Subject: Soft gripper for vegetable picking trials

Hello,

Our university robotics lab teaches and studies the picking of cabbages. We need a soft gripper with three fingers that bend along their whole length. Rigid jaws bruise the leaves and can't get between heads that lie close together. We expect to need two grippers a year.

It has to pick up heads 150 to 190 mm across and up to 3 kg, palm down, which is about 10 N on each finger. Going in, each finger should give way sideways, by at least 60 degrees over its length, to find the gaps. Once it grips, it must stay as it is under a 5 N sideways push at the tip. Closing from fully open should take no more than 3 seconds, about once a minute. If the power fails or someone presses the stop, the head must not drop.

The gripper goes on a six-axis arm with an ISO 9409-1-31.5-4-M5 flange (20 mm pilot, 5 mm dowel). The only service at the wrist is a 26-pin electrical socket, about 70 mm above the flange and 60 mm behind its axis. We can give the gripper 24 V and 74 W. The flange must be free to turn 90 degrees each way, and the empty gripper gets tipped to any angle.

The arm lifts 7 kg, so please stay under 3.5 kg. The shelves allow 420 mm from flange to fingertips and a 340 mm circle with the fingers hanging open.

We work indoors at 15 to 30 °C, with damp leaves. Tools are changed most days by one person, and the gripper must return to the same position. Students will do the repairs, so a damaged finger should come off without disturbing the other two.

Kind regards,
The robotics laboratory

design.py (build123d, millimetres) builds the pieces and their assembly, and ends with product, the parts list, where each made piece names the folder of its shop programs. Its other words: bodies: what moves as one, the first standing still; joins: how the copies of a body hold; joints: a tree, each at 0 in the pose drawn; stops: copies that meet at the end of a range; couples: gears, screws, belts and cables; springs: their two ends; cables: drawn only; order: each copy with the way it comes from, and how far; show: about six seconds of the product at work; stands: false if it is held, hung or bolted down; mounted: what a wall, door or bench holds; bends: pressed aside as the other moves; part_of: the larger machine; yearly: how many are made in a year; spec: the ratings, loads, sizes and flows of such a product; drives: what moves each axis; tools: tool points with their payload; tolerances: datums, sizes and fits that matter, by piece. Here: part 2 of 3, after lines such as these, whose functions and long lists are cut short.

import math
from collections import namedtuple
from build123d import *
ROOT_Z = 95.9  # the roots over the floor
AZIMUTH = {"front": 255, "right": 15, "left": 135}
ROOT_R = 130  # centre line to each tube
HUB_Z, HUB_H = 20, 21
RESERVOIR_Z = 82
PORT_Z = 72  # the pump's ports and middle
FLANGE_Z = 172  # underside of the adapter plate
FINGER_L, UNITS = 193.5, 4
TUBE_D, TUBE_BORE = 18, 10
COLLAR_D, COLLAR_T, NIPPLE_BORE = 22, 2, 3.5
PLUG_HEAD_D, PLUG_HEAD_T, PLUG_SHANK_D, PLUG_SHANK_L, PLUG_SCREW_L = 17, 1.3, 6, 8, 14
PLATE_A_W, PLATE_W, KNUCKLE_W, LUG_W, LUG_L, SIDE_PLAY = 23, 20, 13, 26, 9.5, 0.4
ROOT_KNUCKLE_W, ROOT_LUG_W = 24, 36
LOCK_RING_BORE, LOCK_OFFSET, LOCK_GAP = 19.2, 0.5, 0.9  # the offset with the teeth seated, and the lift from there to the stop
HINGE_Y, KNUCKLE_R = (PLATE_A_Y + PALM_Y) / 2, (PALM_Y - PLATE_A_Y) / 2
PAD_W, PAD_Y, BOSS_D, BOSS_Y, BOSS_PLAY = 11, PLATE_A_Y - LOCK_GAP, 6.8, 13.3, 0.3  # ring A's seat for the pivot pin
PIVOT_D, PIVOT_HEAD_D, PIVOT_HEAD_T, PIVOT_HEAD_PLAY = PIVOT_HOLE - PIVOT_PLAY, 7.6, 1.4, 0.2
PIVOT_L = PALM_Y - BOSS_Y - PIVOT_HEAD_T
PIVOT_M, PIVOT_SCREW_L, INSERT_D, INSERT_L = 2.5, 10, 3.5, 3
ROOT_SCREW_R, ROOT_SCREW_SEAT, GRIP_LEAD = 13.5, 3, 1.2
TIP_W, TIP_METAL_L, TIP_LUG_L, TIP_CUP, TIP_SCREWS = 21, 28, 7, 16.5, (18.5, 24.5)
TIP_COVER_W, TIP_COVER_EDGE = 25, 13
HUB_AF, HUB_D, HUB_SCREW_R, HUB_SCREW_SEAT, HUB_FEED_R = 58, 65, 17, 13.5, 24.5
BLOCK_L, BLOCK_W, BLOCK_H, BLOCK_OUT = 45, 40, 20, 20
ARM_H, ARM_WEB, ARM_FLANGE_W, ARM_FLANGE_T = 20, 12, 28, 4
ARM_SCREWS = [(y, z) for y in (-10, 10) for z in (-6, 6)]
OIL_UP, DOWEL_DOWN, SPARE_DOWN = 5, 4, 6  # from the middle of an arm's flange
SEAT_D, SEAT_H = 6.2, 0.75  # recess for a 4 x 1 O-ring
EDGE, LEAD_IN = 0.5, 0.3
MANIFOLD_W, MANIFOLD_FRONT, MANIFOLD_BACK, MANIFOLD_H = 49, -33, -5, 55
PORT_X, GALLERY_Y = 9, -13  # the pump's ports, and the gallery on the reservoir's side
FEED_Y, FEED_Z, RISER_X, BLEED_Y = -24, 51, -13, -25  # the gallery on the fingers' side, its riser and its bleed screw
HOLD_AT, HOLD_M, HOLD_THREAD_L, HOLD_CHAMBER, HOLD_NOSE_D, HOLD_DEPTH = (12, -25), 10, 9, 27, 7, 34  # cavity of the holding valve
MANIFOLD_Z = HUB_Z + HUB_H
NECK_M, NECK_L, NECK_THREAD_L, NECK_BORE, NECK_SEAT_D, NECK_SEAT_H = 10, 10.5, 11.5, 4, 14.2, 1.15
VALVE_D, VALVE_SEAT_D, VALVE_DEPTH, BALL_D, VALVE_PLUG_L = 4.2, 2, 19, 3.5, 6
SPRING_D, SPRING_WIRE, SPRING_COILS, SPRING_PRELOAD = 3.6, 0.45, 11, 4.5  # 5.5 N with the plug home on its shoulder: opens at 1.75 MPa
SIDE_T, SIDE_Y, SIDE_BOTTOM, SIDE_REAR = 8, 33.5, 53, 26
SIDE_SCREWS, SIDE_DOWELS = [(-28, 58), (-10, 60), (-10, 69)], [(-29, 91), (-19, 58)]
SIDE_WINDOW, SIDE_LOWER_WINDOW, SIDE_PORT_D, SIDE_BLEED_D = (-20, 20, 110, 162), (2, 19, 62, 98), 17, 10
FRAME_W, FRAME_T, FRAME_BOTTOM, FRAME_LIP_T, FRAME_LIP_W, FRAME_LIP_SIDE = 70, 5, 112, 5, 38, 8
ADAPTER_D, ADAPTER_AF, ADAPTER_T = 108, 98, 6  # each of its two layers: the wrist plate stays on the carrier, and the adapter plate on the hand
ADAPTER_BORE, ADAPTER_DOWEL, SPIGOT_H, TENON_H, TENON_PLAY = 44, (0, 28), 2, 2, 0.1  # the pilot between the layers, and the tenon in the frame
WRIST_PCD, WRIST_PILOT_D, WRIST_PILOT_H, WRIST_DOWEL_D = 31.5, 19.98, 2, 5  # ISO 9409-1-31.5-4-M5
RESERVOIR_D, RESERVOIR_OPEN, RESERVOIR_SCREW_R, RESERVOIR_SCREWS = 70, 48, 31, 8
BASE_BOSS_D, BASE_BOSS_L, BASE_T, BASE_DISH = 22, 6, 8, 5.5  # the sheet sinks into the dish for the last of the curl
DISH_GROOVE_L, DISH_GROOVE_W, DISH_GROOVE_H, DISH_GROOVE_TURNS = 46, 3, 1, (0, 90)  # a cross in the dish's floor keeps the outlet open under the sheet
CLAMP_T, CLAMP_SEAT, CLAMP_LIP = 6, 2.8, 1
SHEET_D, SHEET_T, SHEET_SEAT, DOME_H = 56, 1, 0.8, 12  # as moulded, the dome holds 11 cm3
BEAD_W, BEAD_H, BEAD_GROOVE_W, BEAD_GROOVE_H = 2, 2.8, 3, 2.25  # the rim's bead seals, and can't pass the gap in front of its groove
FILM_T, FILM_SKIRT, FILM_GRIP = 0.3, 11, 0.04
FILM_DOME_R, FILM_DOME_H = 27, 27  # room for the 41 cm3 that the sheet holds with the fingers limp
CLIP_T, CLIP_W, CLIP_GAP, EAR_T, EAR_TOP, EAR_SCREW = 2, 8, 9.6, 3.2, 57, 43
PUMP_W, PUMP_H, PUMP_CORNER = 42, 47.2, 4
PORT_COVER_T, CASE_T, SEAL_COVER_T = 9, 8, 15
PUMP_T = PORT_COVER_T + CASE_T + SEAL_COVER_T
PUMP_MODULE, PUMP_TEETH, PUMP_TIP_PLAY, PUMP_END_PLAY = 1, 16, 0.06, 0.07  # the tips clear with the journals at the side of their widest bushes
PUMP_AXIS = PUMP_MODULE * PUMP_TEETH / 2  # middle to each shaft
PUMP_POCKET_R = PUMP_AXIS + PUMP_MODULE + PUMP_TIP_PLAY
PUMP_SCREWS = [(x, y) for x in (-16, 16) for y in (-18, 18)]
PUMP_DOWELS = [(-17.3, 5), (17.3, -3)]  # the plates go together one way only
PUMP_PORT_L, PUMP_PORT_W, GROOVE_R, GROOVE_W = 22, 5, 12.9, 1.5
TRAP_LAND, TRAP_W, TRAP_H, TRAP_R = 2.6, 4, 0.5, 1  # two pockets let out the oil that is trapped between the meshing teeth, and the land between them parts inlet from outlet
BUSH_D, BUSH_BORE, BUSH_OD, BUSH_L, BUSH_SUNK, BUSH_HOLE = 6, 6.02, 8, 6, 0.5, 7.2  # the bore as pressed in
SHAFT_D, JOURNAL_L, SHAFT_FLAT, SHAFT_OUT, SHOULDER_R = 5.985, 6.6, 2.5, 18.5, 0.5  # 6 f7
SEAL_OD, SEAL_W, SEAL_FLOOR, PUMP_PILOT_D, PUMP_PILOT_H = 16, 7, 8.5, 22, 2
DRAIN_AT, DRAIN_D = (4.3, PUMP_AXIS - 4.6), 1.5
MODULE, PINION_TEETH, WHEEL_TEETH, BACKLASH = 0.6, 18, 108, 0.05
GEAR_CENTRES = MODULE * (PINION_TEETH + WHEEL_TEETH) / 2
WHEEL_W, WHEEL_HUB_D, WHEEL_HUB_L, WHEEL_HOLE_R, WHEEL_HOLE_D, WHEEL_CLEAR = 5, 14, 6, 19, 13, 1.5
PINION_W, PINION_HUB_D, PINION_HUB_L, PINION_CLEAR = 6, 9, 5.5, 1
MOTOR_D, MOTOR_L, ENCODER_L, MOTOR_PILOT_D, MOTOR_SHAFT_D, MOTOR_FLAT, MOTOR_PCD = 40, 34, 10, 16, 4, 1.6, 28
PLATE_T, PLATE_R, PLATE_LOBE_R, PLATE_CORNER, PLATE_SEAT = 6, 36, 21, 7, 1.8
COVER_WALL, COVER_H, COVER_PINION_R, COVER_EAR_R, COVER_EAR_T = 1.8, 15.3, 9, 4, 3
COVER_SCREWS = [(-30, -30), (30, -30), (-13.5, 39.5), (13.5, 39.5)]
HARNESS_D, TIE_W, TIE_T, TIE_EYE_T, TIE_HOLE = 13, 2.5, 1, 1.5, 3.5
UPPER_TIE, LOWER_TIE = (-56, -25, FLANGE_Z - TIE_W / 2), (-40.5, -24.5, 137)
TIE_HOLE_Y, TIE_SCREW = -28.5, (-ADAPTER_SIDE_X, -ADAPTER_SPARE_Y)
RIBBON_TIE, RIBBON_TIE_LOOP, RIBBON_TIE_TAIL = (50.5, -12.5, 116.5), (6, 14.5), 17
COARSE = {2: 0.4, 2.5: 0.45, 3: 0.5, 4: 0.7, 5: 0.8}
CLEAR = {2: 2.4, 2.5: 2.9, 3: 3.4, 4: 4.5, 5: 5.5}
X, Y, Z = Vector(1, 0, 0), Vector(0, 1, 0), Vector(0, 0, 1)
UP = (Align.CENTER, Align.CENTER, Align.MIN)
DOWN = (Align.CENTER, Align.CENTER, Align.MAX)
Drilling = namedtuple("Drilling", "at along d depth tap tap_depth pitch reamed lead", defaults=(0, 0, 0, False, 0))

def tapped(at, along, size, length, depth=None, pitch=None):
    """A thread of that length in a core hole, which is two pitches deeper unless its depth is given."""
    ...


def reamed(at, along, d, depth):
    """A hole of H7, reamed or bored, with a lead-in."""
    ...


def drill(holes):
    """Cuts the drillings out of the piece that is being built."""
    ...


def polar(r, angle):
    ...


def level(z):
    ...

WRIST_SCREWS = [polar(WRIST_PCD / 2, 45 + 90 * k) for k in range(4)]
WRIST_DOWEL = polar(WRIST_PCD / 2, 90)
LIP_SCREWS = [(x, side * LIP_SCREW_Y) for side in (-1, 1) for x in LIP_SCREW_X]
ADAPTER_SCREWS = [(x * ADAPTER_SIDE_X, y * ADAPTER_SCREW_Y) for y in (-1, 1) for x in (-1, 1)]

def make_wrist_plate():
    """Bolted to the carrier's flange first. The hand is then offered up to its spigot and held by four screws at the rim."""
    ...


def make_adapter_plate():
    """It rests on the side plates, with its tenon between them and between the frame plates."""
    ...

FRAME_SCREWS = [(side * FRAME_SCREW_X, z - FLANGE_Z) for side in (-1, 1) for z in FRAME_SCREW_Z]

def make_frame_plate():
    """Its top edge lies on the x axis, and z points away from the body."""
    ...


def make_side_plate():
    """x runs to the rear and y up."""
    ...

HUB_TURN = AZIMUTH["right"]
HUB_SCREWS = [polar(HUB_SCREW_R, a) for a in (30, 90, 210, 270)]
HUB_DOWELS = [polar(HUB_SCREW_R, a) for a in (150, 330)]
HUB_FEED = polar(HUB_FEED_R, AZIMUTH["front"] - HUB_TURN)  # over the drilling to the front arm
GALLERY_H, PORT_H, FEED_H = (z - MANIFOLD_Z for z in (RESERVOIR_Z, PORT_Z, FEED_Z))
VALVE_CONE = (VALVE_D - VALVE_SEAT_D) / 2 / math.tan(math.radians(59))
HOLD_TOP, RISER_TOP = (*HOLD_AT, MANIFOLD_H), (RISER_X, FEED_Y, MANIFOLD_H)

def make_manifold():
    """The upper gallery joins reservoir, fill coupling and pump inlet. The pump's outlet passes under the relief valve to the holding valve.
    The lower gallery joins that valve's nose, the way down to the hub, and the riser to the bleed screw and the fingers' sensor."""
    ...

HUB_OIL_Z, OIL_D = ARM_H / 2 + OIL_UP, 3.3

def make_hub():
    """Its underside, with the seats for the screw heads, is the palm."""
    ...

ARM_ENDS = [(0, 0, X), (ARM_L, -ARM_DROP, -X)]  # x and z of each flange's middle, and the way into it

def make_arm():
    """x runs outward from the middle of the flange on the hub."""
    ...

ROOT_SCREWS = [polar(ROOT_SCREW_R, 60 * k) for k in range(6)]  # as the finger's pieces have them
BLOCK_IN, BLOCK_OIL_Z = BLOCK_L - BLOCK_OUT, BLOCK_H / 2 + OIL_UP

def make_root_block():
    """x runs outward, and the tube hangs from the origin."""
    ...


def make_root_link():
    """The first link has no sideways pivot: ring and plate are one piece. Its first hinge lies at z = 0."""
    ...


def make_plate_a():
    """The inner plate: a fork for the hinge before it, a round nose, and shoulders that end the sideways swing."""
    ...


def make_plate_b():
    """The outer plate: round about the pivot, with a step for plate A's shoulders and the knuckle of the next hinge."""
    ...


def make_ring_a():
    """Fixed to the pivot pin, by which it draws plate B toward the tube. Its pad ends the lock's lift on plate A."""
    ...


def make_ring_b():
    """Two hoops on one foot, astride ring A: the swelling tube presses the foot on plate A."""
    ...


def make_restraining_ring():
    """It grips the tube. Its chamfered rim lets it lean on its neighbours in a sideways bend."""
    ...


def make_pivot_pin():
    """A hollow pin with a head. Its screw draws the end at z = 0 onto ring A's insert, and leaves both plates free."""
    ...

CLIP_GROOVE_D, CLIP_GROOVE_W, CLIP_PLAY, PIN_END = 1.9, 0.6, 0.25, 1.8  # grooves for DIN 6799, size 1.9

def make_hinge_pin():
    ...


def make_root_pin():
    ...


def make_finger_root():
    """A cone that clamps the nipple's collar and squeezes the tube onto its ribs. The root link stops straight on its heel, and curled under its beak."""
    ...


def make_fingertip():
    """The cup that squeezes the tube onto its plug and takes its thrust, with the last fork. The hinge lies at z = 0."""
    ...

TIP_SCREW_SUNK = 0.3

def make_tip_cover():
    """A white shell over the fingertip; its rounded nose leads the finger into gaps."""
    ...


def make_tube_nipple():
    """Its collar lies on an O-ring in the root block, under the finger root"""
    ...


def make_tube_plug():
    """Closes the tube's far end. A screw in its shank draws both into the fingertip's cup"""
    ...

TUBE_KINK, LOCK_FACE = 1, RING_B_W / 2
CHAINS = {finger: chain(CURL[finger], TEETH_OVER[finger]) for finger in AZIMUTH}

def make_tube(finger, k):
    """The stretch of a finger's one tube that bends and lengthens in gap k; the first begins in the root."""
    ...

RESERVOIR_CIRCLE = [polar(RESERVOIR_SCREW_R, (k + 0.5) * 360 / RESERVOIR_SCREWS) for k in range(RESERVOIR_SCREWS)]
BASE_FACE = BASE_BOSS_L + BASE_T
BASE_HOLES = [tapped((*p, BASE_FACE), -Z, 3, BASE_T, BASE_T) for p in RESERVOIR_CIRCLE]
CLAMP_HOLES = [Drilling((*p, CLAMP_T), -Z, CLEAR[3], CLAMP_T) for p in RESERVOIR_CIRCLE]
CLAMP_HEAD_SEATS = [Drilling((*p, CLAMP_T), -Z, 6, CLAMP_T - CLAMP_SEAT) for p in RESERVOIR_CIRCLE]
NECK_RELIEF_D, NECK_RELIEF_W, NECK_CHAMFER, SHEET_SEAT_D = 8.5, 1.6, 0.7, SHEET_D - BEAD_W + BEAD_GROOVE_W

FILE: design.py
BASE_PROFILE = [(NECK_BORE / 2, -NECK_L), (NECK_M / 2 - NECK_CHAMFER, -NECK_L), (NECK_M / 2, NECK_CHAMFER - NECK_L), (NECK_M / 2, -NECK_RELIEF_W), (NECK_RELIEF_D / 2, -NECK_RELIEF_W), (NECK_RELIEF_D / 2, 0),
                (BASE_BOSS_D / 2, 0), (BASE_BOSS_D / 2, BASE_BOSS_L), (RESERVOIR_D / 2, BASE_BOSS_L), (RESERVOIR_D / 2, BASE_FACE),
                (SHEET_SEAT_D / 2, BASE_FACE), (SHEET_SEAT_D / 2, BASE_FACE - SHEET_SEAT), (RESERVOIR_OPEN / 2 + EDGE, BASE_FACE - SHEET_SEAT),
                (RESERVOIR_OPEN / 2, BASE_FACE - SHEET_SEAT - EDGE), (RESERVOIR_OPEN / 2, BASE_FACE - BASE_DISH), (NECK_BORE / 2, BASE_FACE - BASE_DISH)]


def make_reservoir_base():
    """Its neck screws into the manifold up to the shoulder at z = 0."""
    with BuildPart() as base:
        with BuildSketch(Plane.XZ):
            Polygon(*BASE_PROFILE, align=None)
        revolve(axis=Axis.Z)
        with BuildSketch(level(BASE_FACE)):  # the groove of the sheet's bead
            Circle(SHEET_SEAT_D / 2)
            Circle(SHEET_SEAT_D / 2 - BEAD_GROOVE_W, mode=Mode.SUBTRACT)
        extrude(amount=-BEAD_GROOVE_H, mode=Mode.SUBTRACT)
        with BuildSketch(level(BASE_FACE - BASE_DISH)):  # the oil's ways from the dish's rim to the neck
            for angle in DISH_GROOVE_TURNS:
                SlotOverall(DISH_GROOVE_L, DISH_GROOVE_W, rotation=angle)
        extrude(amount=-DISH_GROOVE_H, mode=Mode.SUBTRACT)
        drill(BASE_HOLES)
    return base.part


def make_reservoir_ring():
    with BuildPart() as ring:
        with BuildSketch():
            Circle(RESERVOIR_D / 2)
            Circle(RESERVOIR_OPEN / 2, mode=Mode.SUBTRACT)
        extrude(amount=CLAMP_T)
        chamfer(ring.edges().group_by(Axis.Z)[0].sort_by(SortBy.RADIUS)[0], CLAMP_LIP)  # the lip over which the sheet bulges
        drill(CLAMP_HOLES + CLAMP_HEAD_SEATS)
    return ring.part


def dome(r, base, height, floor):
    """Half the section of a spherical cap of foot radius r that stands at base, filled down to floor."""
    with BuildSketch(Plane.XZ, mode=Mode.PRIVATE) as section:
        with BuildLine():
            Polyline((0, base + height), (0, floor), (r, floor), (r, base))
            RadiusArc((r, base), (0, base + height), -(r * r + height * height) / (2 * height))
        make_face()
    return section.sketch


def make_reservoir_sheet():
    """A moulded dome with a beaded rim. The oil stretches it to 30 high when the fingers are limp, at 0.13 MPa; it is drawn at rest throughout"""
    with BuildPart() as sheet:
        with BuildSketch(Plane.XZ) as bead:
            with Locations((SHEET_D / 2, SHEET_T)):
                Rectangle(BEAD_W, BEAD_H, align=Align.MAX)
            fillet(bead.vertices().group_by(Axis.Y)[0], BEAD_W / 2 - 0.1)
        revolve(axis=Axis.Z)
        Cylinder(SHEET_D / 2, SHEET_T, align=UP)
        revolve(dome(RESERVOIR_OPEN / 2 - 0.2, SHEET_T, DOME_H, 0), Axis.Z)
        revolve(dome(RESERVOIR_OPEN / 2 - 0.8, 0, DOME_H, -1), Axis.Z, mode=Mode.SUBTRACT)
    return sheet.part


def splash_form(grow, floor):
    """The splash cover's inside, or with grow its outside. The ring's face lies at z = 0."""
    with BuildPart(mode=Mode.PRIVATE) as form:
        with Locations((0, 0, floor)):
            Cylinder(RESERVOIR_D / 2 - FILM_GRIP + grow, grow - floor, align=UP)
        revolve(dome(FILM_DOME_R + grow, grow, FILM_DOME_H, -1), Axis.Z)
    return form.part


VENT_WAY = Vector(0, *polar(1, 30))
COVER_VENT = Drilling(VENT_WAY * (FILM_DOME_R + 1), -VENT_WAY, 1.5, 3)  # at the top, for the air that the dome displaces


def make_splash_cover():
    """Catches the oil if the sheet bursts."""
    with BuildPart() as cover:
        add(splash_form(FILM_T, -FILM_SKIRT))
        add(splash_form(0, -FILM_SKIRT - 1), mode=Mode.SUBTRACT)
        drill([COVER_VENT])
    return cover.part


def make_cover_clip():
    inner = RESERVOIR_D / 2 + FILM_T - 2 * FILM_GRIP  # as the screw draws it onto the film
    with BuildPart() as clip:
        with BuildSketch() as band:
            Circle(inner + CLIP_T)
            Rectangle(CLIP_GAP + 2 * EAR_T, EAR_TOP, align=(Align.CENTER, Align.MIN))
            fillet(band.vertices().filter_by(lambda v: inner - 1 < v.Y < EAR_TOP - 1), 4)
            Circle(inner, mode=Mode.SUBTRACT)
            Rectangle(CLIP_GAP, EAR_TOP, align=(Align.CENTER, Align.MIN), mode=Mode.SUBTRACT)
        extrude(amount=CLIP_W)
        drill([Drilling((-CLIP_GAP, EAR_SCREW, CLIP_W / 2), X, CLEAR[3], 2 * CLIP_GAP)])
    return clip.part


# =========================================================================== Pump and gearing
def gear_outline(module, teeth):
    """Involute teeth of 20 degrees, the first on +x."""
    pitch = module * teeth / 2
    base, root, tip = pitch * math.cos(math.radians(20)), pitch - 1.25 * module, pitch + module
    involute = lambda r: math.sqrt(r * r - base * base) / base - math.acos(base / r)
    half = lambda r: math.degrees((math.pi * module / 2 - BACKLASH) / (2 * pitch) + involute(pitch) - involute(max(r, base)))
    foot, edges = max(base, root), []
    for k in range(teeth):
        at = lambda r, side, k=k: polar(r, k * 360 / teeth + side * half(r))
        for side in (-1, 1):
            edges.append(Edge.make_three_point_arc(at(foot, side), at((foot + tip) / 2, side), at(tip, side)))
            if foot > root:
                edges.append(Edge.make_line(at(root, side), at(foot, side)))
        edges.append(Edge.make_three_point_arc(at(tip, -1), at(tip, 0), at(tip, 1)))
        edges.append(Edge.make_line(at(root, 1), at(root, -1, k + 1)))
    return Face(Wire(edges))


PUMP_SHAFTS = [(0, PUMP_AXIS), (0, -PUMP_AXIS)]  # drive gear, idler
PUMP_PORTS = [(-PORT_X, 0), (PORT_X, 0)]  # to the fingers, from the reservoir
TRAP_L = PORT_X - TRAP_LAND / 2
TRAP_POCKETS = [(side * (PORT_X - TRAP_L / 2), 0) for side in (-1, 1)]
GROOVE_H = SEAT_H
PUMP_GEAR_W = CASE_T - PUMP_END_PLAY


def pump_holes(face, way, thickness, dowel_depth):
    return [*(Drilling((*p, face), way, CLEAR[4], thickness) for p in PUMP_SCREWS), *(reamed((*p, face), way, 3, dowel_depth) for p in PUMP_DOWELS)]


PORT_COVER_HOLES = [*pump_holes(PORT_COVER_T, -Z, PORT_COVER_T, 5), *(Drilling((*p, PORT_COVER_T), -Z, 3.5, PORT_COVER_T) for p in PUMP_PORTS)]
PORT_COVER_BORES = [reamed((*p, PORT_COVER_T), -Z, BUSH_OD, BUSH_HOLE) for p in PUMP_SHAFTS]
PORT_COVER_SEATS = [Drilling((*p, 0), Z, SEAT_D, SEAT_H) for p in PUMP_PORTS]
CASE_HOLES = pump_holes(CASE_T, -Z, CASE_T, CASE_T)
CASE_BORES = [Drilling((*p, CASE_T), -Z, 2 * PUMP_POCKET_R, CASE_T, reamed=True) for p in PUMP_SHAFTS]  # sharp-edged, to seal
SEAL_COVER_HOLES = [*pump_holes(0, Z, SEAL_COVER_T, 5), Drilling((*DRAIN_AT, 0), Z, DRAIN_D, SEAL_FLOOR)]  # leak oil goes back to the inlet
SEAL_COVER_BORES = [reamed((*p, 0), Z, BUSH_OD, depth) for p, depth in zip(PUMP_SHAFTS, (SEAL_FLOOR + 1, BUSH_HOLE))]
SEAL_BORE = reamed((*PUMP_SHAFTS[0], SEAL_COVER_T + PUMP_PILOT_H), -Z, SEAL_OD, SEAL_COVER_T + PUMP_PILOT_H - SEAL_FLOOR)


def pump_plate():
    with BuildSketch(mode=Mode.PRIVATE) as outline:
        RectangleRounded(PUMP_W, PUMP_H, PUMP_CORNER)
    return outline.sketch


def pump_groove(z):
    """The oval groove for the O-ring round the gears."""
    with BuildSketch(level(z), mode=Mode.PRIVATE) as groove:
        SlotCenterToCenter(2 * PUMP_AXIS, 2 * GROOVE_R + GROOVE_W, rotation=90)
        SlotCenterToCenter(2 * PUMP_AXIS, 2 * GROOVE_R - GROOVE_W, rotation=90, mode=Mode.SUBTRACT)
    return groove.sketch


def make_pump_port_cover():
    with BuildPart() as cover:
        extrude(pump_plate(), amount=PORT_COVER_T)
        extrude(pump_groove(PORT_COVER_T), amount=-GROOVE_H, mode=Mode.SUBTRACT)
        with BuildSketch(level(PORT_COVER_T)):  # from each port to the land under the mesh
            with Locations(TRAP_POCKETS):
                RectangleRounded(TRAP_L, TRAP_W, TRAP_R)
        extrude(amount=-TRAP_H, mode=Mode.SUBTRACT)
        drill(PORT_COVER_HOLES + PORT_COVER_BORES + PORT_COVER_SEATS)
    return cover.part


def make_pump_case():
    with BuildPart() as case:
        extrude(pump_plate(), amount=CASE_T)
        with BuildSketch():  # the inlet and the outlet
            SlotOverall(PUMP_PORT_L, PUMP_PORT_W)
        extrude(amount=CASE_T, mode=Mode.SUBTRACT)
        drill(CASE_BORES + CASE_HOLES)
    return case.part


def make_pump_seal_cover():
    with BuildPart() as cover:
        extrude(pump_plate(), amount=SEAL_COVER_T)
        with Locations((*PUMP_SHAFTS[0], SEAL_COVER_T)):  # pilot for the motor plate
            Cylinder(PUMP_PILOT_D / 2 - 0.01, PUMP_PILOT_H, align=UP)
        chamfer(cover.edges().group_by(Axis.Z)[-1], EDGE)
        extrude(pump_groove(0), amount=GROOVE_H, mode=Mode.SUBTRACT)
        drill([*SEAL_COVER_HOLES, *SEAL_COVER_BORES, SEAL_BORE])
    return cover.part


DRIVE_SHAFT_L = PUMP_END_PLAY / 2 + SEAL_COVER_T + SHAFT_OUT
FLAT_L = 7


def shoulders(gear, d, *heights):
    return [edge for edge in gear.edges().filter_by(GeomType.CIRCLE) if math.isclose(edge.radius, d / 2) and any(abs(edge.center().Z - z) < 0.001 for z in heights)]


def pump_gear(rear):
    """A pump gear on its shaft, which stands out by rear; the teeth begin at z = 0."""
    with BuildPart(mode=Mode.PRIVATE) as gear:
        with Locations((0, 0, -JOURNAL_L)):
            Cylinder(SHAFT_D / 2, JOURNAL_L + PUMP_GEAR_W + rear, align=UP)
        chamfer(gear.edges().filter_by(GeomType.CIRCLE), EDGE)
        extrude(gear_outline(PUMP_MODULE, PUMP_TEETH), amount=PUMP_GEAR_W, dir=Z)
        fillet(shoulders(gear, SHAFT_D, 0, PUMP_GEAR_W), SHOULDER_R)
    return gear.part


def make_drive_gear():
    with BuildPart() as gear:
        add(pump_gear(DRIVE_SHAFT_L))
        with Locations((SHAFT_FLAT, 0, PUMP_GEAR_W + DRIVE_SHAFT_L)):  # flat for the wheel's set screw
            Box(SHAFT_D, SHAFT_D, FLAT_L, align=(Align.MIN, Align.CENTER, Align.MAX), mode=Mode.SUBTRACT)
    return gear.part


def make_idler_gear():
    with BuildPart() as gear:
        add(pump_gear(JOURNAL_L))
    return gear.part


WHEEL_HOLES = [Drilling((*polar(WHEEL_HOLE_R, 30 + 60 * k), 0), Z, WHEEL_HOLE_D, WHEEL_W) for k in range(6)]
WHEEL_BORE, PINION_BORE = reamed((0, 0, 0), Z, BUSH_D, WHEEL_W + WHEEL_HUB_L), reamed((0, 0, 0), Z, MOTOR_SHAFT_D, PINION_W + PINION_HUB_L)
WHEEL_SET = tapped((WHEEL_HUB_D / 2, 0, WHEEL_W + WHEEL_HUB_L / 2), -X, 3, WHEEL_HUB_D / 2 - 1.5, WHEEL_HUB_D / 2)
PINION_SET = tapped((PINION_HUB_D / 2, 0, PINION_W + PINION_HUB_L / 2), -X, 2.5, PINION_HUB_D / 2 - 1, PINION_HUB_D / 2)


def make_wheel():
    with BuildPart() as wheel:
        extrude(gear_outline(MODULE, WHEEL_TEETH), amount=WHEEL_W, dir=Z)
        Cylinder(WHEEL_HUB_D / 2, WHEEL_W + WHEEL_HUB_L, align=UP)
        fillet(shoulders(wheel, WHEEL_HUB_D, WHEEL_W), SHOULDER_R)
        drill([WHEEL_BORE, WHEEL_SET, *WHEEL_HOLES])
    return wheel.part


def make_pinion():
    with BuildPart() as pinion:
        extrude(gear_outline(MODULE, PINION_TEETH), amount=PINION_W, dir=Z)
        Cylinder(PINION_HUB_D / 2, PINION_W + PINION_HUB_L, align=UP)
        drill([PINION_BORE, PINION_SET])
    return pinion.part


MOTOR_SCREWS = [(x, GEAR_CENTRES + y) for x, y in (polar(MOTOR_PCD / 2, 90 + 120 * k) for k in range(3))]
PLATE_SCREWS = [(x, y - PUMP_AXIS) for x, y in PUMP_SCREWS]
PLATE_BORES = [reamed((0, y, PLATE_T), -Z, d, PLATE_T) for y, d in ((0, PUMP_PILOT_D), (GEAR_CENTRES, MOTOR_PILOT_D))]
PLATE_HOLES = [*(Drilling((*p, PLATE_T), -Z, CLEAR[4], PLATE_T) for p in PLATE_SCREWS), *(tapped((*p, PLATE_T), -Z, 3, PLATE_T, PLATE_T) for p in COVER_SCREWS),
               *(Drilling((*p, PLATE_T), -Z, CLEAR[3], PLATE_T, lead=1.7) for p in MOTOR_SCREWS)]  # countersunk for ISO 10642
PLATE_HEAD_SEATS = [Drilling((*p, PLATE_T), -Z, 8, PLATE_T - PLATE_SEAT) for p in PLATE_SCREWS]


def motor_plate_outline():
    with BuildSketch(mode=Mode.PRIVATE) as outline:
        Circle(PLATE_R)
        Rectangle(2 * PLATE_R, PLATE_R, align=(Align.CENTER, Align.MAX))
        fillet(outline.vertices().group_by(Axis.Y)[0], PLATE_CORNER)
        with Locations((0, GEAR_CENTRES / 2)):
            SlotCenterToCenter(GEAR_CENTRES, 2 * PLATE_LOBE_R, rotation=90)
        fillet(outline.vertices().filter_by(lambda v: 20 < v.Y < GEAR_CENTRES - 1), 6)
    return outline.sketch


def make_motor_plate():
    """Its two pilot bores set the centre distance of pinion and wheel."""
    with BuildPart() as plate:
        extrude(motor_plate_outline(), amount=PLATE_T)
        drill(PLATE_BORES + PLATE_HOLES + PLATE_HEAD_SEATS)
    return plate.part


def make_gear_cover():
    with BuildPart() as cover:
        with BuildSketch():  # ears
            with Locations(COVER_SCREWS):
                Circle(COVER_EAR_R)
            for x, y in COVER_SCREWS:
                with Locations(Location((x, y), math.degrees(math.atan2(y, x)))):
                    Rectangle(3 * COVER_EAR_R, 2 * COVER_EAR_R, align=(Align.MAX, Align.CENTER))
        extrude(amount=COVER_EAR_T)
        for wall, mode in ((0, Mode.ADD), (COVER_WALL, Mode.SUBTRACT)):
            with BuildSketch():
                Circle(PLATE_R - wall)
                with Locations((0, GEAR_CENTRES / 2)):
                    SlotCenterToCenter(GEAR_CENTRES, 2 * (COVER_PINION_R - wall), rotation=90)
            extrude(amount=COVER_H - wall, mode=mode)
        drill(Drilling((*p, 0), Z, CLEAR[3], COVER_EAR_T) for p in COVER_SCREWS)
    return cover.part


BALL_Z = MANIFOLD_H - VALVE_DEPTH - VALVE_CONE + math.sqrt(BALL_D ** 2 - VALVE_SEAT_D ** 2) / 2
SPRING_Z = BALL_Z + math.sqrt(BALL_D ** 2 - (SPRING_D - 2 * SPRING_WIRE) ** 2) / 2
SPRING_L = MANIFOLD_H - VALVE_PLUG_L - SPRING_Z


def make_relief_spring():
    with BuildPart() as spring:
        Cylinder(SPRING_D / 2, SPRING_L, align=UP)
        Cylinder(SPRING_D / 2 - SPRING_WIRE, SPRING_L, align=UP, mode=Mode.SUBTRACT)
    return spring.part


# =========================================================================== Bought parts
CAP_HEAD = {2.5: (4.5, 2), 3: (5.5, 2.5), 4: (7, 3), 5: (8.5, 4)}  # head and key


def socket(z, key, depth):
    with BuildSketch(level(z), mode=Mode.PRIVATE) as hexagon:
        RegularPolygon(key / 2, 6, major_radius=False)
    extrude(hexagon.sketch, amount=-depth, mode=Mode.SUBTRACT)


def make_cap_screw(size, length):
    head, key = CAP_HEAD[size]
    with BuildPart() as screw:
        Cylinder(head / 2, size, align=UP)
        Cylinder(size / 2, length, align=DOWN)
        chamfer(screw.edges().group_by(Axis.Z)[0] + screw.edges().group_by(Axis.Z)[-1], size / 10)
        socket(size, key, 0.55 * size)
    return screw.part


def make_button_screw(length):
    """ISO 7380, M4."""
    with BuildPart() as screw:
        revolve(dome(3.8, 0.35, 2.2, 0), Axis.Z)
        split(bisect_by=level(2.2), keep=Keep.BOTTOM)
        Cylinder(2, length, align=DOWN)
        socket(2.2, 2.5, 1.4)
    return screw.part


def make_countersunk_screw(size, length):
    with BuildPart() as screw:
        Cylinder(size / 2, length, align=DOWN)
        Cone(size / 2, 1.12 * size, 0.62 * size, align=DOWN)
        socket(0, 0.65 * size, 0.4 * size)
    return screw.part


def make_set_screw(size, length):
    with BuildPart() as screw:
        Cylinder(size / 2, length, align=DOWN)
        chamfer(screw.edges().group_by(Axis.Z)[0], 0.12 * size)
        socket(0, size / 2, 0.4 * length)
    return screw.part


def make_nut():
    """ISO 4032, M3."""
    with BuildPart() as nut:
        with BuildSketch():
            RegularPolygon(2.75, 6, major_radius=False)
            Circle(1.5, mode=Mode.SUBTRACT)
        extrude(amount=2.4)
    return nut.part


def make_dowel(d, length):
    with BuildPart() as dowel:
        Cylinder(d / 2, length, align=UP)
        chamfer(dowel.edges().filter_by(GeomType.CIRCLE), d / 10)
    return dowel.part


def make_sleeve(bore, outside, length, align=UP):
    """Bush, washer or insert."""
    with BuildPart() as sleeve:
        Cylinder(outside / 2, length, align=align)
        Cylinder(bore / 2, length, align=align, mode=Mode.SUBTRACT)
    return sleeve.part


def make_o_ring(bore, cord):
    with BuildPart() as ring:
        Torus((bore + cord) / 2, cord / 2)
    return ring.part


def make_pump_o_ring():
    """A 35 x 1 O-ring as it lies in the oval groove."""
    with BuildPart() as ring:
        with BuildSketch(mode=Mode.PRIVATE) as oval:
            SlotCenterToCenter(2 * PUMP_AXIS, 2 * GROOVE_R, rotation=90)
        path = oval.wire()
        with BuildSketch(Plane(path @ 0, z_dir=path % 0)):
            Circle(0.5)
        sweep(path=path)
    return ring.part


def make_shaft_seal():
    """The air side lies on z = 0."""
    r, h, w = BUSH_D / 2, (SEAL_OD - BUSH_D) / 2, SEAL_W
    ring = [(0.93, 0), (1, 0.1), (1, 0.9), (0.93, 1), (0.76, 1), (0.72, 0.95), (0.72, 0.28)]
    lip = [(0.3, 0.28), (0.25, 0.42), (0.3, 0.56), (0.36, 0.8), (0.3, 0.95), (0.23, 0.95), (-0.02, 0.72), (0.205, 0.28), (0.22, 0)]
    with BuildPart() as seal:
        with BuildSketch(Plane.XZ):
            Polygon(*[(r + a * h, b * w) for a, b in ring], *[(r + a * w, b * w) for a, b in lip], align=None)
        revolve(axis=Axis.Z)
    return seal.part


def make_ball():
    with BuildPart() as ball:
        Sphere(BALL_D / 2)
    return ball.part


def make_e_clip():
    with BuildPart() as clip:
        with BuildSketch():
            Circle(2.25)
            Circle(CLIP_GROOVE_D / 2, mode=Mode.SUBTRACT)
            Rectangle(3, 0.85 * CLIP_GROOVE_D, align=(Align.MIN, Align.CENTER), mode=Mode.SUBTRACT)
        extrude(amount=0.5)
    return clip.part


MOTOR_HOLES = [(x, y - GEAR_CENTRES) for x, y in MOTOR_SCREWS]
MOTOR_END = -MOTOR_L - ENCODER_L


def make_motor_case():
    """The mounting face lies at z = 0. The encoder sits on the far end, with the ribbon's outlet at -x and the leads' at +x."""
    with BuildPart() as case:
        Cylinder(MOTOR_D / 2, MOTOR_L, align=DOWN)
        Cylinder(MOTOR_D / 2 - 2, -MOTOR_END, align=DOWN)
        chamfer(case.edges().group_by(Axis.Z)[0], 1)
        Cylinder(MOTOR_PILOT_D / 2 - 0.01, 2, align=UP)
        with Locations((0, 0, MOTOR_END + ENCODER_L / 2)):
            Box(MOTOR_D, 14, 6)
        drill([Drilling((0, 0, 2), -Z, MOTOR_SHAFT_D + 0.04, MOTOR_L), *(tapped((*p, 0), -Z, 3, 5) for p in MOTOR_HOLES)])
    return case.part


def make_motor_shaft():
    with BuildPart() as shaft:
        with Locations((0, 0, 2 - MOTOR_L)):
            Cylinder(MOTOR_SHAFT_D / 2 - 0.01, MOTOR_L - 2 + SHAFT_OUT, align=UP)
        chamfer(shaft.edges().group_by(Axis.Z)[-1], 0.3)
        with Locations((MOTOR_FLAT, 0, SHAFT_OUT)):
            Box(MOTOR_SHAFT_D, MOTOR_SHAFT_D, FLAT_L, align=(Align.MIN, Align.CENTER, Align.MAX), mode=Mode.SUBTRACT)
    return shaft.part


SENSOR_L, SENSOR_THREAD, WASHER_T = 11, 7, 1


def make_pressure_sensor():
    """The sealing face lies at z = 0, and the thread points to -z."""
    with BuildPart() as sensor:
        Cylinder(4, SENSOR_THREAD, align=DOWN)
        Cylinder(6.5, 1.5, align=UP)
        with BuildSketch():
            RegularPolygon(5.5, 6, major_radius=False)
        extrude(amount=6)
        Cylinder(4.5, SENSOR_L, align=UP)
        drill([Drilling((0, 0, -SENSOR_THREAD), Z, 2, 5)])
    return sensor.part


def make_fill_coupling():
    """It lies like the sensor. Its own valve is shut until a hose is screwed on in place of the cap."""
    with BuildPart() as coupling:
        Cylinder(4, SENSOR_THREAD, align=DOWN)
        Cylinder(6.5, 1.5, align=UP)
        with BuildSketch():
            RegularPolygon(6, 6, major_radius=False)
        extrude(amount=6)
        Cylinder(5, 17.5, align=UP)
        chamfer(coupling.edges().group_by(Axis.Z)[-1], 1)
        drill([Drilling((0, 0, -SENSOR_THREAD), Z, 3, 5)])
    return coupling.part


def make_screw_plug():
    """M5. Its head seats on z = 0, over a captive O-ring."""
    with BuildPart() as plug:
        Cylinder(2.5, VALVE_PLUG_L, align=DOWN)
        Cylinder(4, 3, align=UP)
        chamfer(plug.edges().group_by(Axis.Z)[0] + plug.edges().group_by(Axis.Z)[-1], 0.4)
        socket(3, 2.5, 2.5)
    return plug.part


COIL_D, COIL_TOP = 15, 30


def make_holding_valve():
    """A cartridge with its own O-rings under the hexagon and on the nose."""
    with BuildPart() as valve:
        with BuildSketch():
            RegularPolygon(7, 6, major_radius=False)
        extrude(amount=5)
        with Locations((0, 0, 5)):
            Cylinder(COIL_D / 2, COIL_TOP - 5, align=UP)
        Cylinder(HOLD_M / 2, HOLD_THREAD_L - 1.5, align=DOWN)
        Cylinder(HOLD_NOSE_D / 2 - 0.01, HOLD_DEPTH - 1, align=DOWN)
        chamfer(valve.edges().group_by(Axis.Z)[0] + valve.edges().group_by(Axis.Z)[-1], EDGE)
        drill([Drilling((0, 0, 1 - HOLD_DEPTH), Z, 3, 11), Drilling((0, -HOLD_M / 2, PORT_H - MANIFOLD_H), Y, 3, HOLD_M)])
    return valve.part


TIE_BORE = HARNESS_D + 0.6


def tie_head():
    with Locations((-TIE_BORE / 2 - 0.5, 0, 0)):
        Box(3.6, 5, 4.7, align=(Align.MAX, Align.CENTER, Align.CENTER))


def make_eye_tie():
    """A cable tie with a screw eye. The harness runs along z."""
    eye = Vector(TIE_SCREW) - Vector(UPPER_TIE[:2])
    with BuildPart() as tie:
        with BuildSketch(level(TIE_W / 2)):
            SlotCenterPoint(eye / 2, eye, 9)
            with Locations(eye):
                Circle(CLEAR[4] / 2, mode=Mode.SUBTRACT)
        extrude(amount=-TIE_EYE_T)
        Cylinder(TIE_BORE / 2 + TIE_T, TIE_W)
        tie_head()
        Cylinder(TIE_BORE / 2, TIE_W, mode=Mode.SUBTRACT)
    return tie.part


def make_cable_tie():
    """Drawn tight round the harness and the side plate's web."""
    reach, near, far = -MANIFOLD_W / 2 - LOWER_TIE[0], TIE_HOLE_Y + 1.2 - LOWER_TIE[1], SIDE_WINDOW[0] - LOWER_TIE[1]
    with BuildPart() as tie:
        with BuildSketch():
            for grow, mode in ((TIE_T, Mode.ADD), (0, Mode.SUBTRACT)):
                Circle(TIE_BORE / 2 + grow, mode=mode)
                with Locations((0, near - grow)):
                    Rectangle(reach + grow, far - near + 2 * grow, align=Align.MIN, mode=mode)
        extrude(amount=TIE_W / 2, both=True)
        tie_head()
    return tie.part


def make_ribbon_tie():
    """Round the ribbon and the Hall lead, with its tail left on."""
    wide, deep = RIBBON_TIE_LOOP
    with BuildPart() as tie:
        with BuildSketch():
            RectangleRounded(wide + 2 * TIE_T, deep + 2 * TIE_T, 1 + TIE_T)
            with Locations((0, -deep / 2)):
                Rectangle(RIBBON_TIE_TAIL, TIE_T, align=Align.MAX)
            RectangleRounded(wide, deep, 1, mode=Mode.SUBTRACT)
        extrude(amount=TIE_W / 2, both=True)
        with Locations((0, -deep / 2)):
            Box(4, 3, 4, align=(Align.CENTER, Align.MAX, Align.CENTER))
    return tie.part


def make_inline_plug(width, depth, length):
    """A keyed plug in its socket, with its latch. The cable runs along z."""
    with BuildPart() as plug:
        Box(width, depth, length / 2, align=UP)
        Box(width - 1.5, depth - 1.5, length / 2, align=DOWN)
        fillet(plug.edges().filter_by(Axis.Z), 0.8)
        with Locations((0, -depth / 2, 0)):
            Box(4, 2.4, length / 2)
    return plug.part


def make_wrist_plug():
    """Behind the carrier's wrist"""
    with BuildPart() as plug:
        Cylinder(7.5, 18, align=UP)
        with Locations((0, 0, 8)):
            Cylinder(9, 8, align=UP)
        chamfer(plug.edges().group_by(Axis.Z)[0], 1)
    return plug.part


# =========================================================================== Places
def facing(at, z_dir, x_dir=None):
    return Location(Plane(at, x_dir=x_dir, z_dir=z_dir))


FLIP = Rot(180, 0, 0)
HAND = Pos(0, 0, ROOT_Z)
HUB = HAND * Pos(0, 0, HUB_Z) * Rot(0, 0, HUB_TURN)
MANIFOLD = HAND * Pos(0, 0, MANIFOLD_Z)
ADAPTER = HAND * Pos(0, 0, FLANGE_Z)
WRIST = ADAPTER * Pos(0, 0, ADAPTER_T)
FRAMES = [HAND * Rot(0, 0, a) * facing((0, -SIDE_Y, FLANGE_Z), -Y, X) for a in (0, 180)]
SIDES = [HAND * facing((x, 0, 0), X, Y) for x in (-MANIFOLD_W / 2 - SIDE_T, MANIFOLD_W / 2)]
RESERVOIR = HAND * facing((0, MANIFOLD_FRONT, RESERVOIR_Z), -Y, X)
CLAMP = RESERVOIR * Pos(0, 0, BASE_FACE)
CLIP = CLAMP * Pos(0, 0, CLAMP_T - CLIP_W - 0.5)
PUMP = HAND * facing((0, MANIFOLD_BACK, PORT_Z), Y, -X)
CASE = PUMP * Pos(0, 0, PORT_COVER_T)
SEAL_COVER = CASE * Pos(0, 0, CASE_T)
MOTOR_PLATE = PUMP * Pos(0, PUMP_AXIS, PUMP_T)
MOTOR = MOTOR_PLATE * Pos(0, GEAR_CENTRES)
WHEEL = MOTOR_PLATE * Pos(0, 0, PLATE_T + WHEEL_CLEAR)
PINION = MOTOR * Pos(0, 0, PLATE_T + PINION_CLEAR)
VALVE = MANIFOLD * Pos(PORT_X, GALLERY_Y)
PORTS = [HAND * facing((MANIFOLD_W / 2, GALLERY_Y, RESERVOIR_Z), X, Z), MANIFOLD * Pos(RISER_TOP), HAND * facing((-MANIFOLD_W / 2, GALLERY_Y, RESERVOIR_Z), -X, Z)]  # two sensors and the fill coupling
SCREW_PLUGS = [*(MANIFOLD * Pos(side * PORT_X, GALLERY_Y, MANIFOLD_H) for side in (-1, 1)), MANIFOLD * facing((-MANIFOLD_W / 2, BLEED_Y, GALLERY_H), -X)]  # the inlet's, the relief valve's, and the bleed screw
FINGERS = list(AZIMUTH)
ARMS = [HAND * Rot(0, 0, a) * Pos(HUB_AF / 2, 0, HUB_Z + ARM_H / 2) for a in AZIMUTH.values()]
BLOCKS = [HAND * Rot(0, 0, a) * Pos(ROOT_R, 0, 0) for a in AZIMUTH.values()]
ROOTS = [block * facing((0, 0, 0), -Z, -Y) for block in BLOCKS]
ARM_FACES = [(arm, Vector(x, 0, z), inward) for arm in ARMS for x, z, inward in ARM_ENDS]

# ---- The cables' ways, as points over the finger roots
OUTLET_Y, MOTOR_Z = MANIFOLD_BACK + PUMP_T + MOTOR_END + ENCODER_L / 2, PORT_Z + PUMP_AXIS + GEAR_CENTRES
HARNESS_LOOP = [(-22, 58, 252), (-20, 82, 252), (-16, 100, 240), (-16, 98, 218), (-24, 74, 206), (-35, 44, 207)]  # behind the carrier's wrist; it lets the flange turn 110 degrees each way
HARNESS_WAY = [*HARNESS_LOOP, (-47, 15, 205), (-56, -8, 197), (-57, -22.5, 185), UPPER_TIE, (-47.5, -25, 154), LOWER_TIE, (-42, -25, 112), (-48, -26, 87), (-51, -25, 62)]
Plug = namedtuple("Plug", "upper lower")
RIBBON_PLUG, RIBBON_COUPLER, MOTOR_PLUG = Plug((-61, -27, 160), (-65, -27, 144)), Plug((-61, -27, 69), (-70, -27, 60)), Plug((-53, 0, 108), (-55, 0, 90))
LEAD_PLUGS = [Plug((x, y, 87), (x, y, 65)) for x, y in ((-62, 10), (-66, 19), (-70, 10))]  # the holding valve's, the fingers' sensor's and the reservoir's sensor's


def plug_length(plug):
    return (Vector(plug.upper) - plug.lower).length


def inline(plug):
    return HAND * facing((Vector(plug.upper) + plug.lower) / 2, Vector(plug.upper) - plug.lower, Y)


if __name__ == "__main__":
    of_fingers = lambda places: [root * place for root, links in zip(ROOTS, CHAINS.values()) for place in places(links)]
    root_links, hinges = of_fingers(lambda c: c.hinges[:1]), of_fingers(lambda c: c.hinges[1:])
    groups, tips = of_fingers(lambda c: c.groups), of_fingers(lambda c: [c.tip])
    plates_a, plates_b = of_fingers(lambda c: c.plates_a), of_fingers(lambda c: c.plates_b)
    thin_rings = of_fingers(lambda c: [place for gap in c.rings for place in gap])
    copies = lambda piece, places: [place * piece for place in places]
    on_pin = facing((0, HINGE_Y, 0), X, Z)
    on_clips = lambda places, width: [place * on_pin * Rot(a, 0, 0) * Pos(0, 0, width / 2 + CLIP_PLAY) for place in places for a in (0, 180)]

    on_pivot = facing((0, BOSS_Y, 0), Y, X)
    on_sides = lambda x, places: [HAND * facing((side * x, y, z), side * X) for side in (-1, 1) for y, z in places]
    assembly = Compound(children=[
        WRIST * make_wrist_plate(),  # Wrist plate-1
        ADAPTER * make_adapter_plate(),  # Adapter plate-1
        *copies(make_frame_plate(), FRAMES),  # Frame plate
        *copies(make_side_plate(), SIDES),  # Side plate
        MANIFOLD * make_manifold(),  # Manifold-1
        HUB * make_hub(),  # Hub-1
        *copies(make_arm(), ARMS),  # Arm
        *copies(make_root_block(), BLOCKS),  # Root block
        RESERVOIR * make_reservoir_base(),  # Reservoir base-1
        CLAMP * Pos(0, 0, -SHEET_SEAT) * make_reservoir_sheet(),  # Reservoir sheet-1
        CLAMP * make_reservoir_ring(),  # Reservoir ring-1
        CLAMP * Pos(0, 0, CLAMP_T) * make_splash_cover(),  # Splash cover-1
        CLIP * make_cover_clip(),  # Cover clip-1
        PUMP * make_pump_port_cover(),  # Pump port cover-1
        CASE * make_pump_case(),  # Pump case-1
        SEAL_COVER * make_pump_seal_cover(),  # Pump seal cover-1
        CASE * Pos(*PUMP_SHAFTS[0], PUMP_END_PLAY / 2) * make_drive_gear(),  # Pump drive gear-1
        CASE * Pos(*PUMP_SHAFTS[1], PUMP_END_PLAY / 2) * Rot(0, 0, 180 / PUMP_TEETH) * make_idler_gear(),  # Pump idler gear-1
        MOTOR_PLATE * make_motor_plate(),  # Motor plate-1
        WHEEL * make_wheel(),  # Wheel-1
        PINION * make_pinion(),  # Pinion-1
        MOTOR_PLATE * Pos(0, 0, PLATE_T) * make_gear_cover(),  # Gear cover-1
        VALVE * Pos(0, 0, SPRING_Z) * make_relief_spring(),  # Relief spring-1
        *copies(make_finger_root(), ROOTS),  # Finger root
        *copies(make_root_link(), root_links),  # Root link
        *copies(make_plate_a(), plates_a),  # Plate A
        *copies(make_plate_b(), plates_b),  # Plate B
        *copies(make_ring_a(), groups),  # Ring A
        *copies(make_ring_b(), groups),  # Ring B
        *copies(make_restraining_ring(), thin_rings),  # Restraining ring
        *copies(make_pivot_pin(), [group * on_pivot for group in groups]),  # Pivot pin
        *copies(make_fingertip(), tips),  # Fingertip
        *copies(make_tip_cover(), tips),  # Tip cover
        *copies(make_tube_nipple(), ROOTS),  # Tube nipple
        *copies(make_tube_plug(), [tip * Pos(0, 0, TIP_CUP - PLUG_HEAD_T) * FLIP for tip in tips]),  # Tube plug
        ROOTS[0] * make_tube("front", 0),  # Front tube at root-1
        ROOTS[0] * make_tube("front", 1),  # Front tube at hinge 3-1
        ROOTS[0] * make_tube("front", 2),  # Front tube at hinge 4-1
        ROOTS[0] * make_tube("front", 3),  # Front tube at hinge 5-1
        ROOTS[0] * make_tube("front", 4),  # Front tube at hinge 6-1
        ROOTS[1] * make_tube("right", 0),  # Right tube at root-1
        ROOTS[1] * make_tube("right", 1),  # Right tube at hinge 3-1
        ROOTS[1] * make_tube("right", 2),  # Right tube at hinge 4-1
        ROOTS[1] * make_tube("right", 3),  # Right tube at hinge 5-1
        ROOTS[1] * make_tube("right", 4),  # Right tube at hinge 6-1
        ROOTS[2] * make_tube("left", 0),  # Left tube at root-1
        ROOTS[2] * make_tube("left", 1),  # Left tube at hinge 3-1
        ROOTS[2] * make_tube("left", 2),  # Left tube at hinge 4-1
        ROOTS[2] * make_tube("left", 3),  # Left tube at hinge 5-1
        ROOTS[2] * make_tube("left", 4),  # Left tube at hinge 6-1
        *copies(make_sleeve(TUBE_BORE, LOCK_RING_BORE, TUBE_KINK), [group * Pos(0, LOCK_OFFSET / 2, -TUBE_KINK / 2) for group in groups]),  # Tube at pivot
        *copies(make_sleeve(PIVOT_M, INSERT_D, INSERT_L, DOWN), [group * on_pivot for group in groups]),  # Pivot insert
        *copies(make_countersunk_screw(PIVOT_M, PIVOT_SCREW_L), [group * on_pivot * Pos(0, 0, PIVOT_L + PIVOT_HEAD_T) for group in groups]),  # Pivot screw
        *copies(make_root_pin(), [link * on_pin for link in root_links]),  # Root pin
        *copies(make_hinge_pin(), [hinge * on_pin for hinge in hinges]),  # Hinge pin
        *copies(make_e_clip(), on_clips(root_links, ROOT_LUG_W) + on_clips(hinges, LUG_W)),  # E-clip
        *copies(make_countersunk_screw(2, 6), [tip * facing((0, TIP_SCREW_SUNK - TIP_COVER_W / 2, z), -Y) for tip in tips for z in TIP_SCREWS]),  # Tip screw
        *copies(make_cap_screw(3, PLUG_SCREW_L), [tip * Pos(0, 0, TIP_METAL_L) for tip in tips]),  # Plug screw
        *copies(make_cap_screw(2.5, 10), [root * Pos(*p, ROOT_SCREW_SEAT) for root in ROOTS for p in ROOT_SCREWS]),  # Root screw
        MOTOR * make_motor_case(),  # Motor-1
        MOTOR * make_motor_shaft(),  # Motor shaft-1
        *copies(make_countersunk_screw(3, 10), [MOTOR_PLATE * Pos(*p, PLATE_T) for p in MOTOR_SCREWS]),  # Motor screw
        WHEEL * facing((SHAFT_FLAT + 4, 0, WHEEL_SET.at[2]), X) * make_set_screw(3, 4),  # Wheel set screw-1
        PINION * facing((MOTOR_FLAT + 3, 0, PINION_SET.at[2]), X) * make_set_screw(2.5, 3),  # Pinion set screw-1
        *copies(make_sleeve(BUSH_BORE, BUSH_OD, BUSH_L), [CASE * Pos(*p, z) for z in (-BUSH_SUNK - BUSH_L, CASE_T + BUSH_SUNK) for p in PUMP_SHAFTS]),  # Pump bush
        SEAL_COVER * Pos(*PUMP_SHAFTS[0], SEAL_FLOOR + SEAL_W + 1) * FLIP * make_shaft_seal(),  # Shaft seal-1
        *copies(make_pump_o_ring(), [CASE * Pos(0, 0, z) for z in (-GROOVE_H / 2, CASE_T + GROOVE_H / 2)]),  # Pump O-ring
        *copies(make_dowel(3, 16), [CASE * Pos(*p, CASE_T / 2 - 8) for p in PUMP_DOWELS]),  # Pump dowel
        *copies(make_cap_screw(4, 40), [MOTOR_PLATE * Pos(*p, PLATE_SEAT) for p in PLATE_SCREWS]),  # Pump screw
        *copies(make_cap_screw(3, 8), [MOTOR_PLATE * Pos(*p, PLATE_T + COVER_EAR_T) for p in COVER_SCREWS]),  # Cover screw
        *copies(make_o_ring(4, 1), [*(arm * facing(middle + Z * OIL_UP + inward * SEAT_H / 2, X) for arm, middle, inward in ARM_FACES), HUB * Pos(*HUB_FEED, HUB_H - SEAT_H / 2), *(PUMP * Pos(*p, SEAT_H / 2) for p in PUMP_PORTS), *(block * Pos(0, 0, COLLAR_T + SEAT_H / 2) for block in BLOCKS)]),  # Port O-ring
        RESERVOIR * Pos(0, 0, -NECK_SEAT_H / 2) * make_o_ring(11, 1.5),  # Neck O-ring-1
        *copies(make_dowel(3, 8), [*(arm * facing(middle - Z * DOWEL_DOWN - inward * 4, inward) for arm, middle, inward in ARM_FACES), *(HUB * Pos(*p, HUB_H - 4) for p in HUB_DOWELS), *on_sides(MANIFOLD_W / 2 - 4, SIDE_DOWELS)]),  # Dowel
        *copies(make_cap_screw(3, 10), [arm * facing(middle + Vector(0, y, z) + inward * ARM_FLANGE_T, inward) for arm, middle, inward in ARM_FACES for y, z in ARM_SCREWS]),  # Arm screw
        *copies(make_cap_screw(4, 20), [HUB * Pos(*p, HUB_H - HUB_SCREW_SEAT) * FLIP for p in HUB_SCREWS]),  # Hub screw
        *copies(make_set_screw(4, 5), [*(HUB * Rot(0, 0, 120 * k) * facing((0.3 - HUB_AF / 2, 0, HUB_OIL_Z), -X) for k in range(3)), *(block * facing((BLOCK_OUT - 0.3, 0, BLOCK_OIL_Z), X) for block in BLOCKS), MANIFOLD * facing((MANIFOLD_W / 2 - 0.3, FEED_Y, FEED_H), X)]),  # Drilling plug
        *copies(make_screw_plug(), SCREW_PLUGS),  # Screw plug
        MANIFOLD * Pos(HOLD_TOP) * make_holding_valve(),  # Holding valve-1
        VALVE * Pos(0, 0, BALL_Z) * make_ball(),  # Relief ball-1
        *copies(make_sleeve(8.7, 14, WASHER_T), PORTS),  # Bonded seal
        *copies(make_pressure_sensor(), [port * Pos(0, 0, WASHER_T) for port in PORTS[:2]]),  # Pressure sensor
        PORTS[2] * Pos(0, 0, WASHER_T) * make_fill_coupling(),  # Fill coupling-1
        *copies(make_cap_screw(3, 10), [CLAMP * Pos(*p, CLAMP_SEAT) for p in RESERVOIR_CIRCLE]),  # Reservoir screw
        CLIP * facing((CLIP_GAP / 2 + EAR_T, EAR_SCREW, CLIP_W / 2), X) * make_cap_screw(3, 20),  # Clip screw-1
        CLIP * facing((-CLIP_GAP / 2 - EAR_T, EAR_SCREW, CLIP_W / 2), -X, Z) * make_nut(),  # Clip nut-1
        *copies(make_cap_screw(4, 14), on_sides(MANIFOLD_W / 2 + SIDE_T, SIDE_SCREWS)),  # Side screw
        *copies(make_cap_screw(4, 12), [frame * Pos(*p, FRAME_T) for frame in FRAMES for p in FRAME_SCREWS]),  # Frame screw
        *copies(make_button_screw(12), [ADAPTER * Pos(*p, -FRAME_LIP_T) * FLIP for p in LIP_SCREWS]),  # Lip screw
        *copies(make_cap_screw(5, 14), [WRIST * Pos(*p, -SPIGOT_H) * FLIP for p in WRIST_SCREWS]),  # Wrist screw
        *copies(make_dowel(WRIST_DOWEL_D, 10), [WRIST * Pos(*WRIST_DOWEL, ADAPTER_T - 7), WRIST * Pos(*ADAPTER_DOWEL, -5)]),  # Wrist dowel
        *copies(make_cap_screw(5, 12), [ADAPTER * Pos(p) * FLIP for p in ADAPTER_SCREWS[:-1]]),  # Adapter screw
        ADAPTER * Pos(ADAPTER_SCREWS[-1]) * FLIP * make_cap_screw(5, 16),  # Long adapter screw-1
        ADAPTER * Pos(*TIE_SCREW, -TIE_EYE_T) * FLIP * make_cap_screw(4, 6),  # Tie screw-1
        HAND * Pos(UPPER_TIE) * make_eye_tie(),  # Eye tie-1
        HAND * Pos(LOWER_TIE) * make_cable_tie(),  # Cable tie-1
        HAND * Pos(RIBBON_TIE) * make_ribbon_tie(),  # Ribbon tie-1
        HAND * facing(HARNESS_WAY[0], Vector(HARNESS_WAY[0]) - HARNESS_WAY[1]) * make_wrist_plug(),  # Wrist plug-1
        inline(RIBBON_PLUG) * make_inline_plug(17, 8, plug_length(RIBBON_PLUG)),  # Ribbon plug-1
        inline(RIBBON_COUPLER) * make_inline_plug(17, 10, plug_length(RIBBON_COUPLER)),  # Ribbon coupler-1
        inline(MOTOR_PLUG) * make_inline_plug(11, 7, plug_length(MOTOR_PLUG)),  # Motor plug-1
        *copies(make_inline_plug(7, 6, plug_length(LEAD_PLUGS[0])), map(inline, LEAD_PLUGS)),  # Lead plug
    ])


# =========================================================================== Product
def made(name, material, finish, **more):
    return {name: {"folder": name.lower().replace(" ", "_"), "material": material, "finish": finish, **more}}


def bought(name, what, **more):
    return {name: {"bought": what, **more}}


def screw(name, what, **more):
    return bought(name, what, finish="blackened steel", **more)


def thread(male, d, pitch, start, end):
    return {"male": male, "d": d, "pitch": pitch, "from": list(start), "to": list(end)}


def xyz(v):
    return [round(c, 4) for c in v]


def over_roots(point):
    return xyz(Vector(point) + Z * ROOT_Z)


def numbered(name, count, first=1):
    return [f"{name}-{first + k}" for k in range(count)]


def put(copies, way=None, travel=30, **more):
    copies = [copies] if isinstance(copies, str) else copies
    return {"put": copies, **({"from": xyz(way), "travel": travel} if way is not None else {}), **more}


def group(name, steps, way=None, travel=30, **more):
    """Built aside, then fitted as one."""
    return [{"group": name, "steps": steps}, put("@" + name, way, travel, **more)]


ALU, HARD_ALU, GEAR_STEEL, PIN_STEEL, NITRILE, WHITE = "aluminium 6061-T6", "aluminium 7075-T6", "case-hardening steel 16MnCr5", "stainless steel 303", "rubber NBR", "white plastic"
MOTOR_NAME = "brushless servo motor 40 x 44, 24 V 70 W, 0.07 N m, 9600 rpm, with Hall sensors and incremental encoder"
MOTOR_TORQUE, MOTOR_PEAK, MOTOR_RPM, RATIO = 0.07, 0.14, 9600, WHEEL_TEETH / PINION_TEETH
STRETCHES = ["root", *(f"hinge {k + 3}" for k in range(UNITS))]
pieces = {}
for name in ("Wrist plate", "Adapter plate", "Frame plate", "Side plate", "Motor plate", "Reservoir ring"):
    pieces |= made(name, ALU, "aluminium")
for name in ("Hub", "Arm", "Root block", "Finger root", "Fingertip", "Tube nipple", "Tube plug", "Pump port cover", "Pump case", "Pump seal cover"):
    pieces |= made(name, HARD_ALU, "aluminium")
for name in ("Pump drive gear", "Pump idler gear", "Wheel", "Pinion"):
    pieces |= made(name, GEAR_STEEL, "steel")
for name in ("Plate A", "Plate B"):  # laser-melted
    pieces |= made(name, "aluminium AlSi10Mg", "aluminium")
for name in ("Root link", "Ring A", "Ring B", "Restraining ring", "Tip cover", "Cover clip"):
    pieces |= made(name, "PLA", WHITE)
for name in ("Pivot pin", "Hinge pin", "Root pin"):
    pieces |= made(name, PIN_STEEL, "stainless steel")
for name in ("Tube at pivot", *(f"{finger.title()} tube at {stretch}" for finger in FINGERS for stretch in STRETCHES)):  # these nine stretches are one length of tube a finger
    pieces |= bought(name, "nitrile tube 18 x 10, 70 Shore A", material=NITRILE, finish="black rubber")
pieces |= {
    **made("Manifold", HARD_ALU, "aluminium", threads=[thread(False, NECK_M, 1, (0, MANIFOLD_FRONT + NECK_SEAT_H, GALLERY_H), (0, MANIFOLD_FRONT + NECK_THREAD_L, GALLERY_H))]),
    **made("Reservoir base", ALU, "aluminium", threads=[thread(True, NECK_M, 1, (0, 0, -NECK_RELIEF_W), (0, 0, -NECK_L))]),
    **made("Reservoir sheet", NITRILE, "black rubber"),
    **made("Splash cover", "PET", "clear", flexible=True),
    **made("Gear cover", "PLA", "dark grey plastic"),
    **made("Relief spring", "spring steel", "steel"),
    **bought("Motor", MOTOR_NAME, material="aluminium", finish="black paint", grams=255, threads=[thread(False, 3, 0.5, (*p, 0), (*p, -5)) for p in MOTOR_HOLES]),
    **bought("Motor shaft", MOTOR_NAME, material="steel", finish="steel"),
    **bought("Pressure sensor", "pressure sensor 0 to 25 bar, M8 x 1, two-wire 4 to 20 mA, 24 V", material="stainless steel 316", finish="stainless steel", grams=10, threads=[thread(True, 8, 1, (0, 0, -1), (0, 0, -SENSOR_THREAD))]),
    **bought("Fill coupling", "self-sealing test coupling with cap, M8 x 1, steel, 400 bar", material="mild steel S235", finish="zinc steel", grams=15, threads=[thread(True, 8, 1, (0, 0, -1), (0, 0, -SENSOR_THREAD))]),
    **bought("Screw plug", "screw plug M5 with shoulder and captive nitrile O-ring, hexagon socket 2.5", material="mild steel S235", finish="zinc steel", grams=2, threads=[thread(True, 5, COARSE[5], (0, 0, 0), (0, 0, -VALVE_PLUG_L))]),
    **bought("Holding valve", "solenoid seat valve cartridge 2/2, normally closed, pressure-balanced, M10 x 1, orifice 3, 35 bar, nitrile seals, 24 V 4 W", material="stainless steel 303", finish="black paint", grams=45,
             threads=[thread(True, HOLD_M, 1, (0, 0, 0), (0, 0, 1.5 - HOLD_THREAD_L))]),
    **bought("Bonded seal", "bonded seal M8, 8.7 x 14 x 1, nitrile, 400 bar", material="zinc steel", finish="zinc steel", grams=0.5),
    **bought("Pump bush", "wrapped composite bush 6 x 8 x 6", material="mild steel strip with sintered bronze and PTFE lining", finish="tin-plated steel", grams=1),
    **bought("Shaft seal", "rotary shaft seal 6 x 16 x 7, pressure type, nbr", material=NITRILE, finish="black rubber", grams=2.7),
    **bought("Eye tie", "cable tie 2.5 x 100 with screw eye, nylon", material="PA6", finish=WHITE, grams=0.5, flexible=True),
    **bought("Cable tie", "cable tie 2.5 x 100, nylon, 80 N", material="PA6", finish=WHITE, grams=0.3, flexible=True),
    **bought("Ribbon tie", "cable tie 2.5 x 60, nylon, 80 N", material="PA6", finish=WHITE, grams=0.2, flexible=True),
    **bought("Wrist plug", "keyed circular cable plug, 26 pins, 60 V, 7 A on the power pins", material="PA6", finish="black plastic", grams=15),
    **bought("Ribbon plug", "keyed IDC plug and socket, 10 pins, 1 A", material="PA6", finish="black plastic", grams=3),
    **bought("Ribbon coupler", "keyed IDC coupler with line driver, 10 pins, 5 V", material="PA6", finish="black plastic", grams=3),
    **bought("Motor plug", "keyed wire-to-wire plug and socket, 3 pins, 8.5 A", material="PA6", finish="black plastic", grams=2),
    **bought("Lead plug", "sealed wire-to-wire plug and socket, 2 pins, 3 A, each pair keyed differently", material="PA6", finish="#d8d2b8 plastic", grams=2),
    **bought("Port O-ring", "ORING 4x1", material=NITRILE), **bought("Neck O-ring", "ORING 11x1.5", material=NITRILE),
    **bought("Pump O-ring", "O-ring 35 x 1, nitrile, laid in an oval", material=NITRILE, finish="black rubber"),
    **bought("Dowel", "ISO2338 3x8"), **bought("Pump dowel", "ISO2338 3x16"), **bought("Wrist dowel", "ISO2338 5x10"),
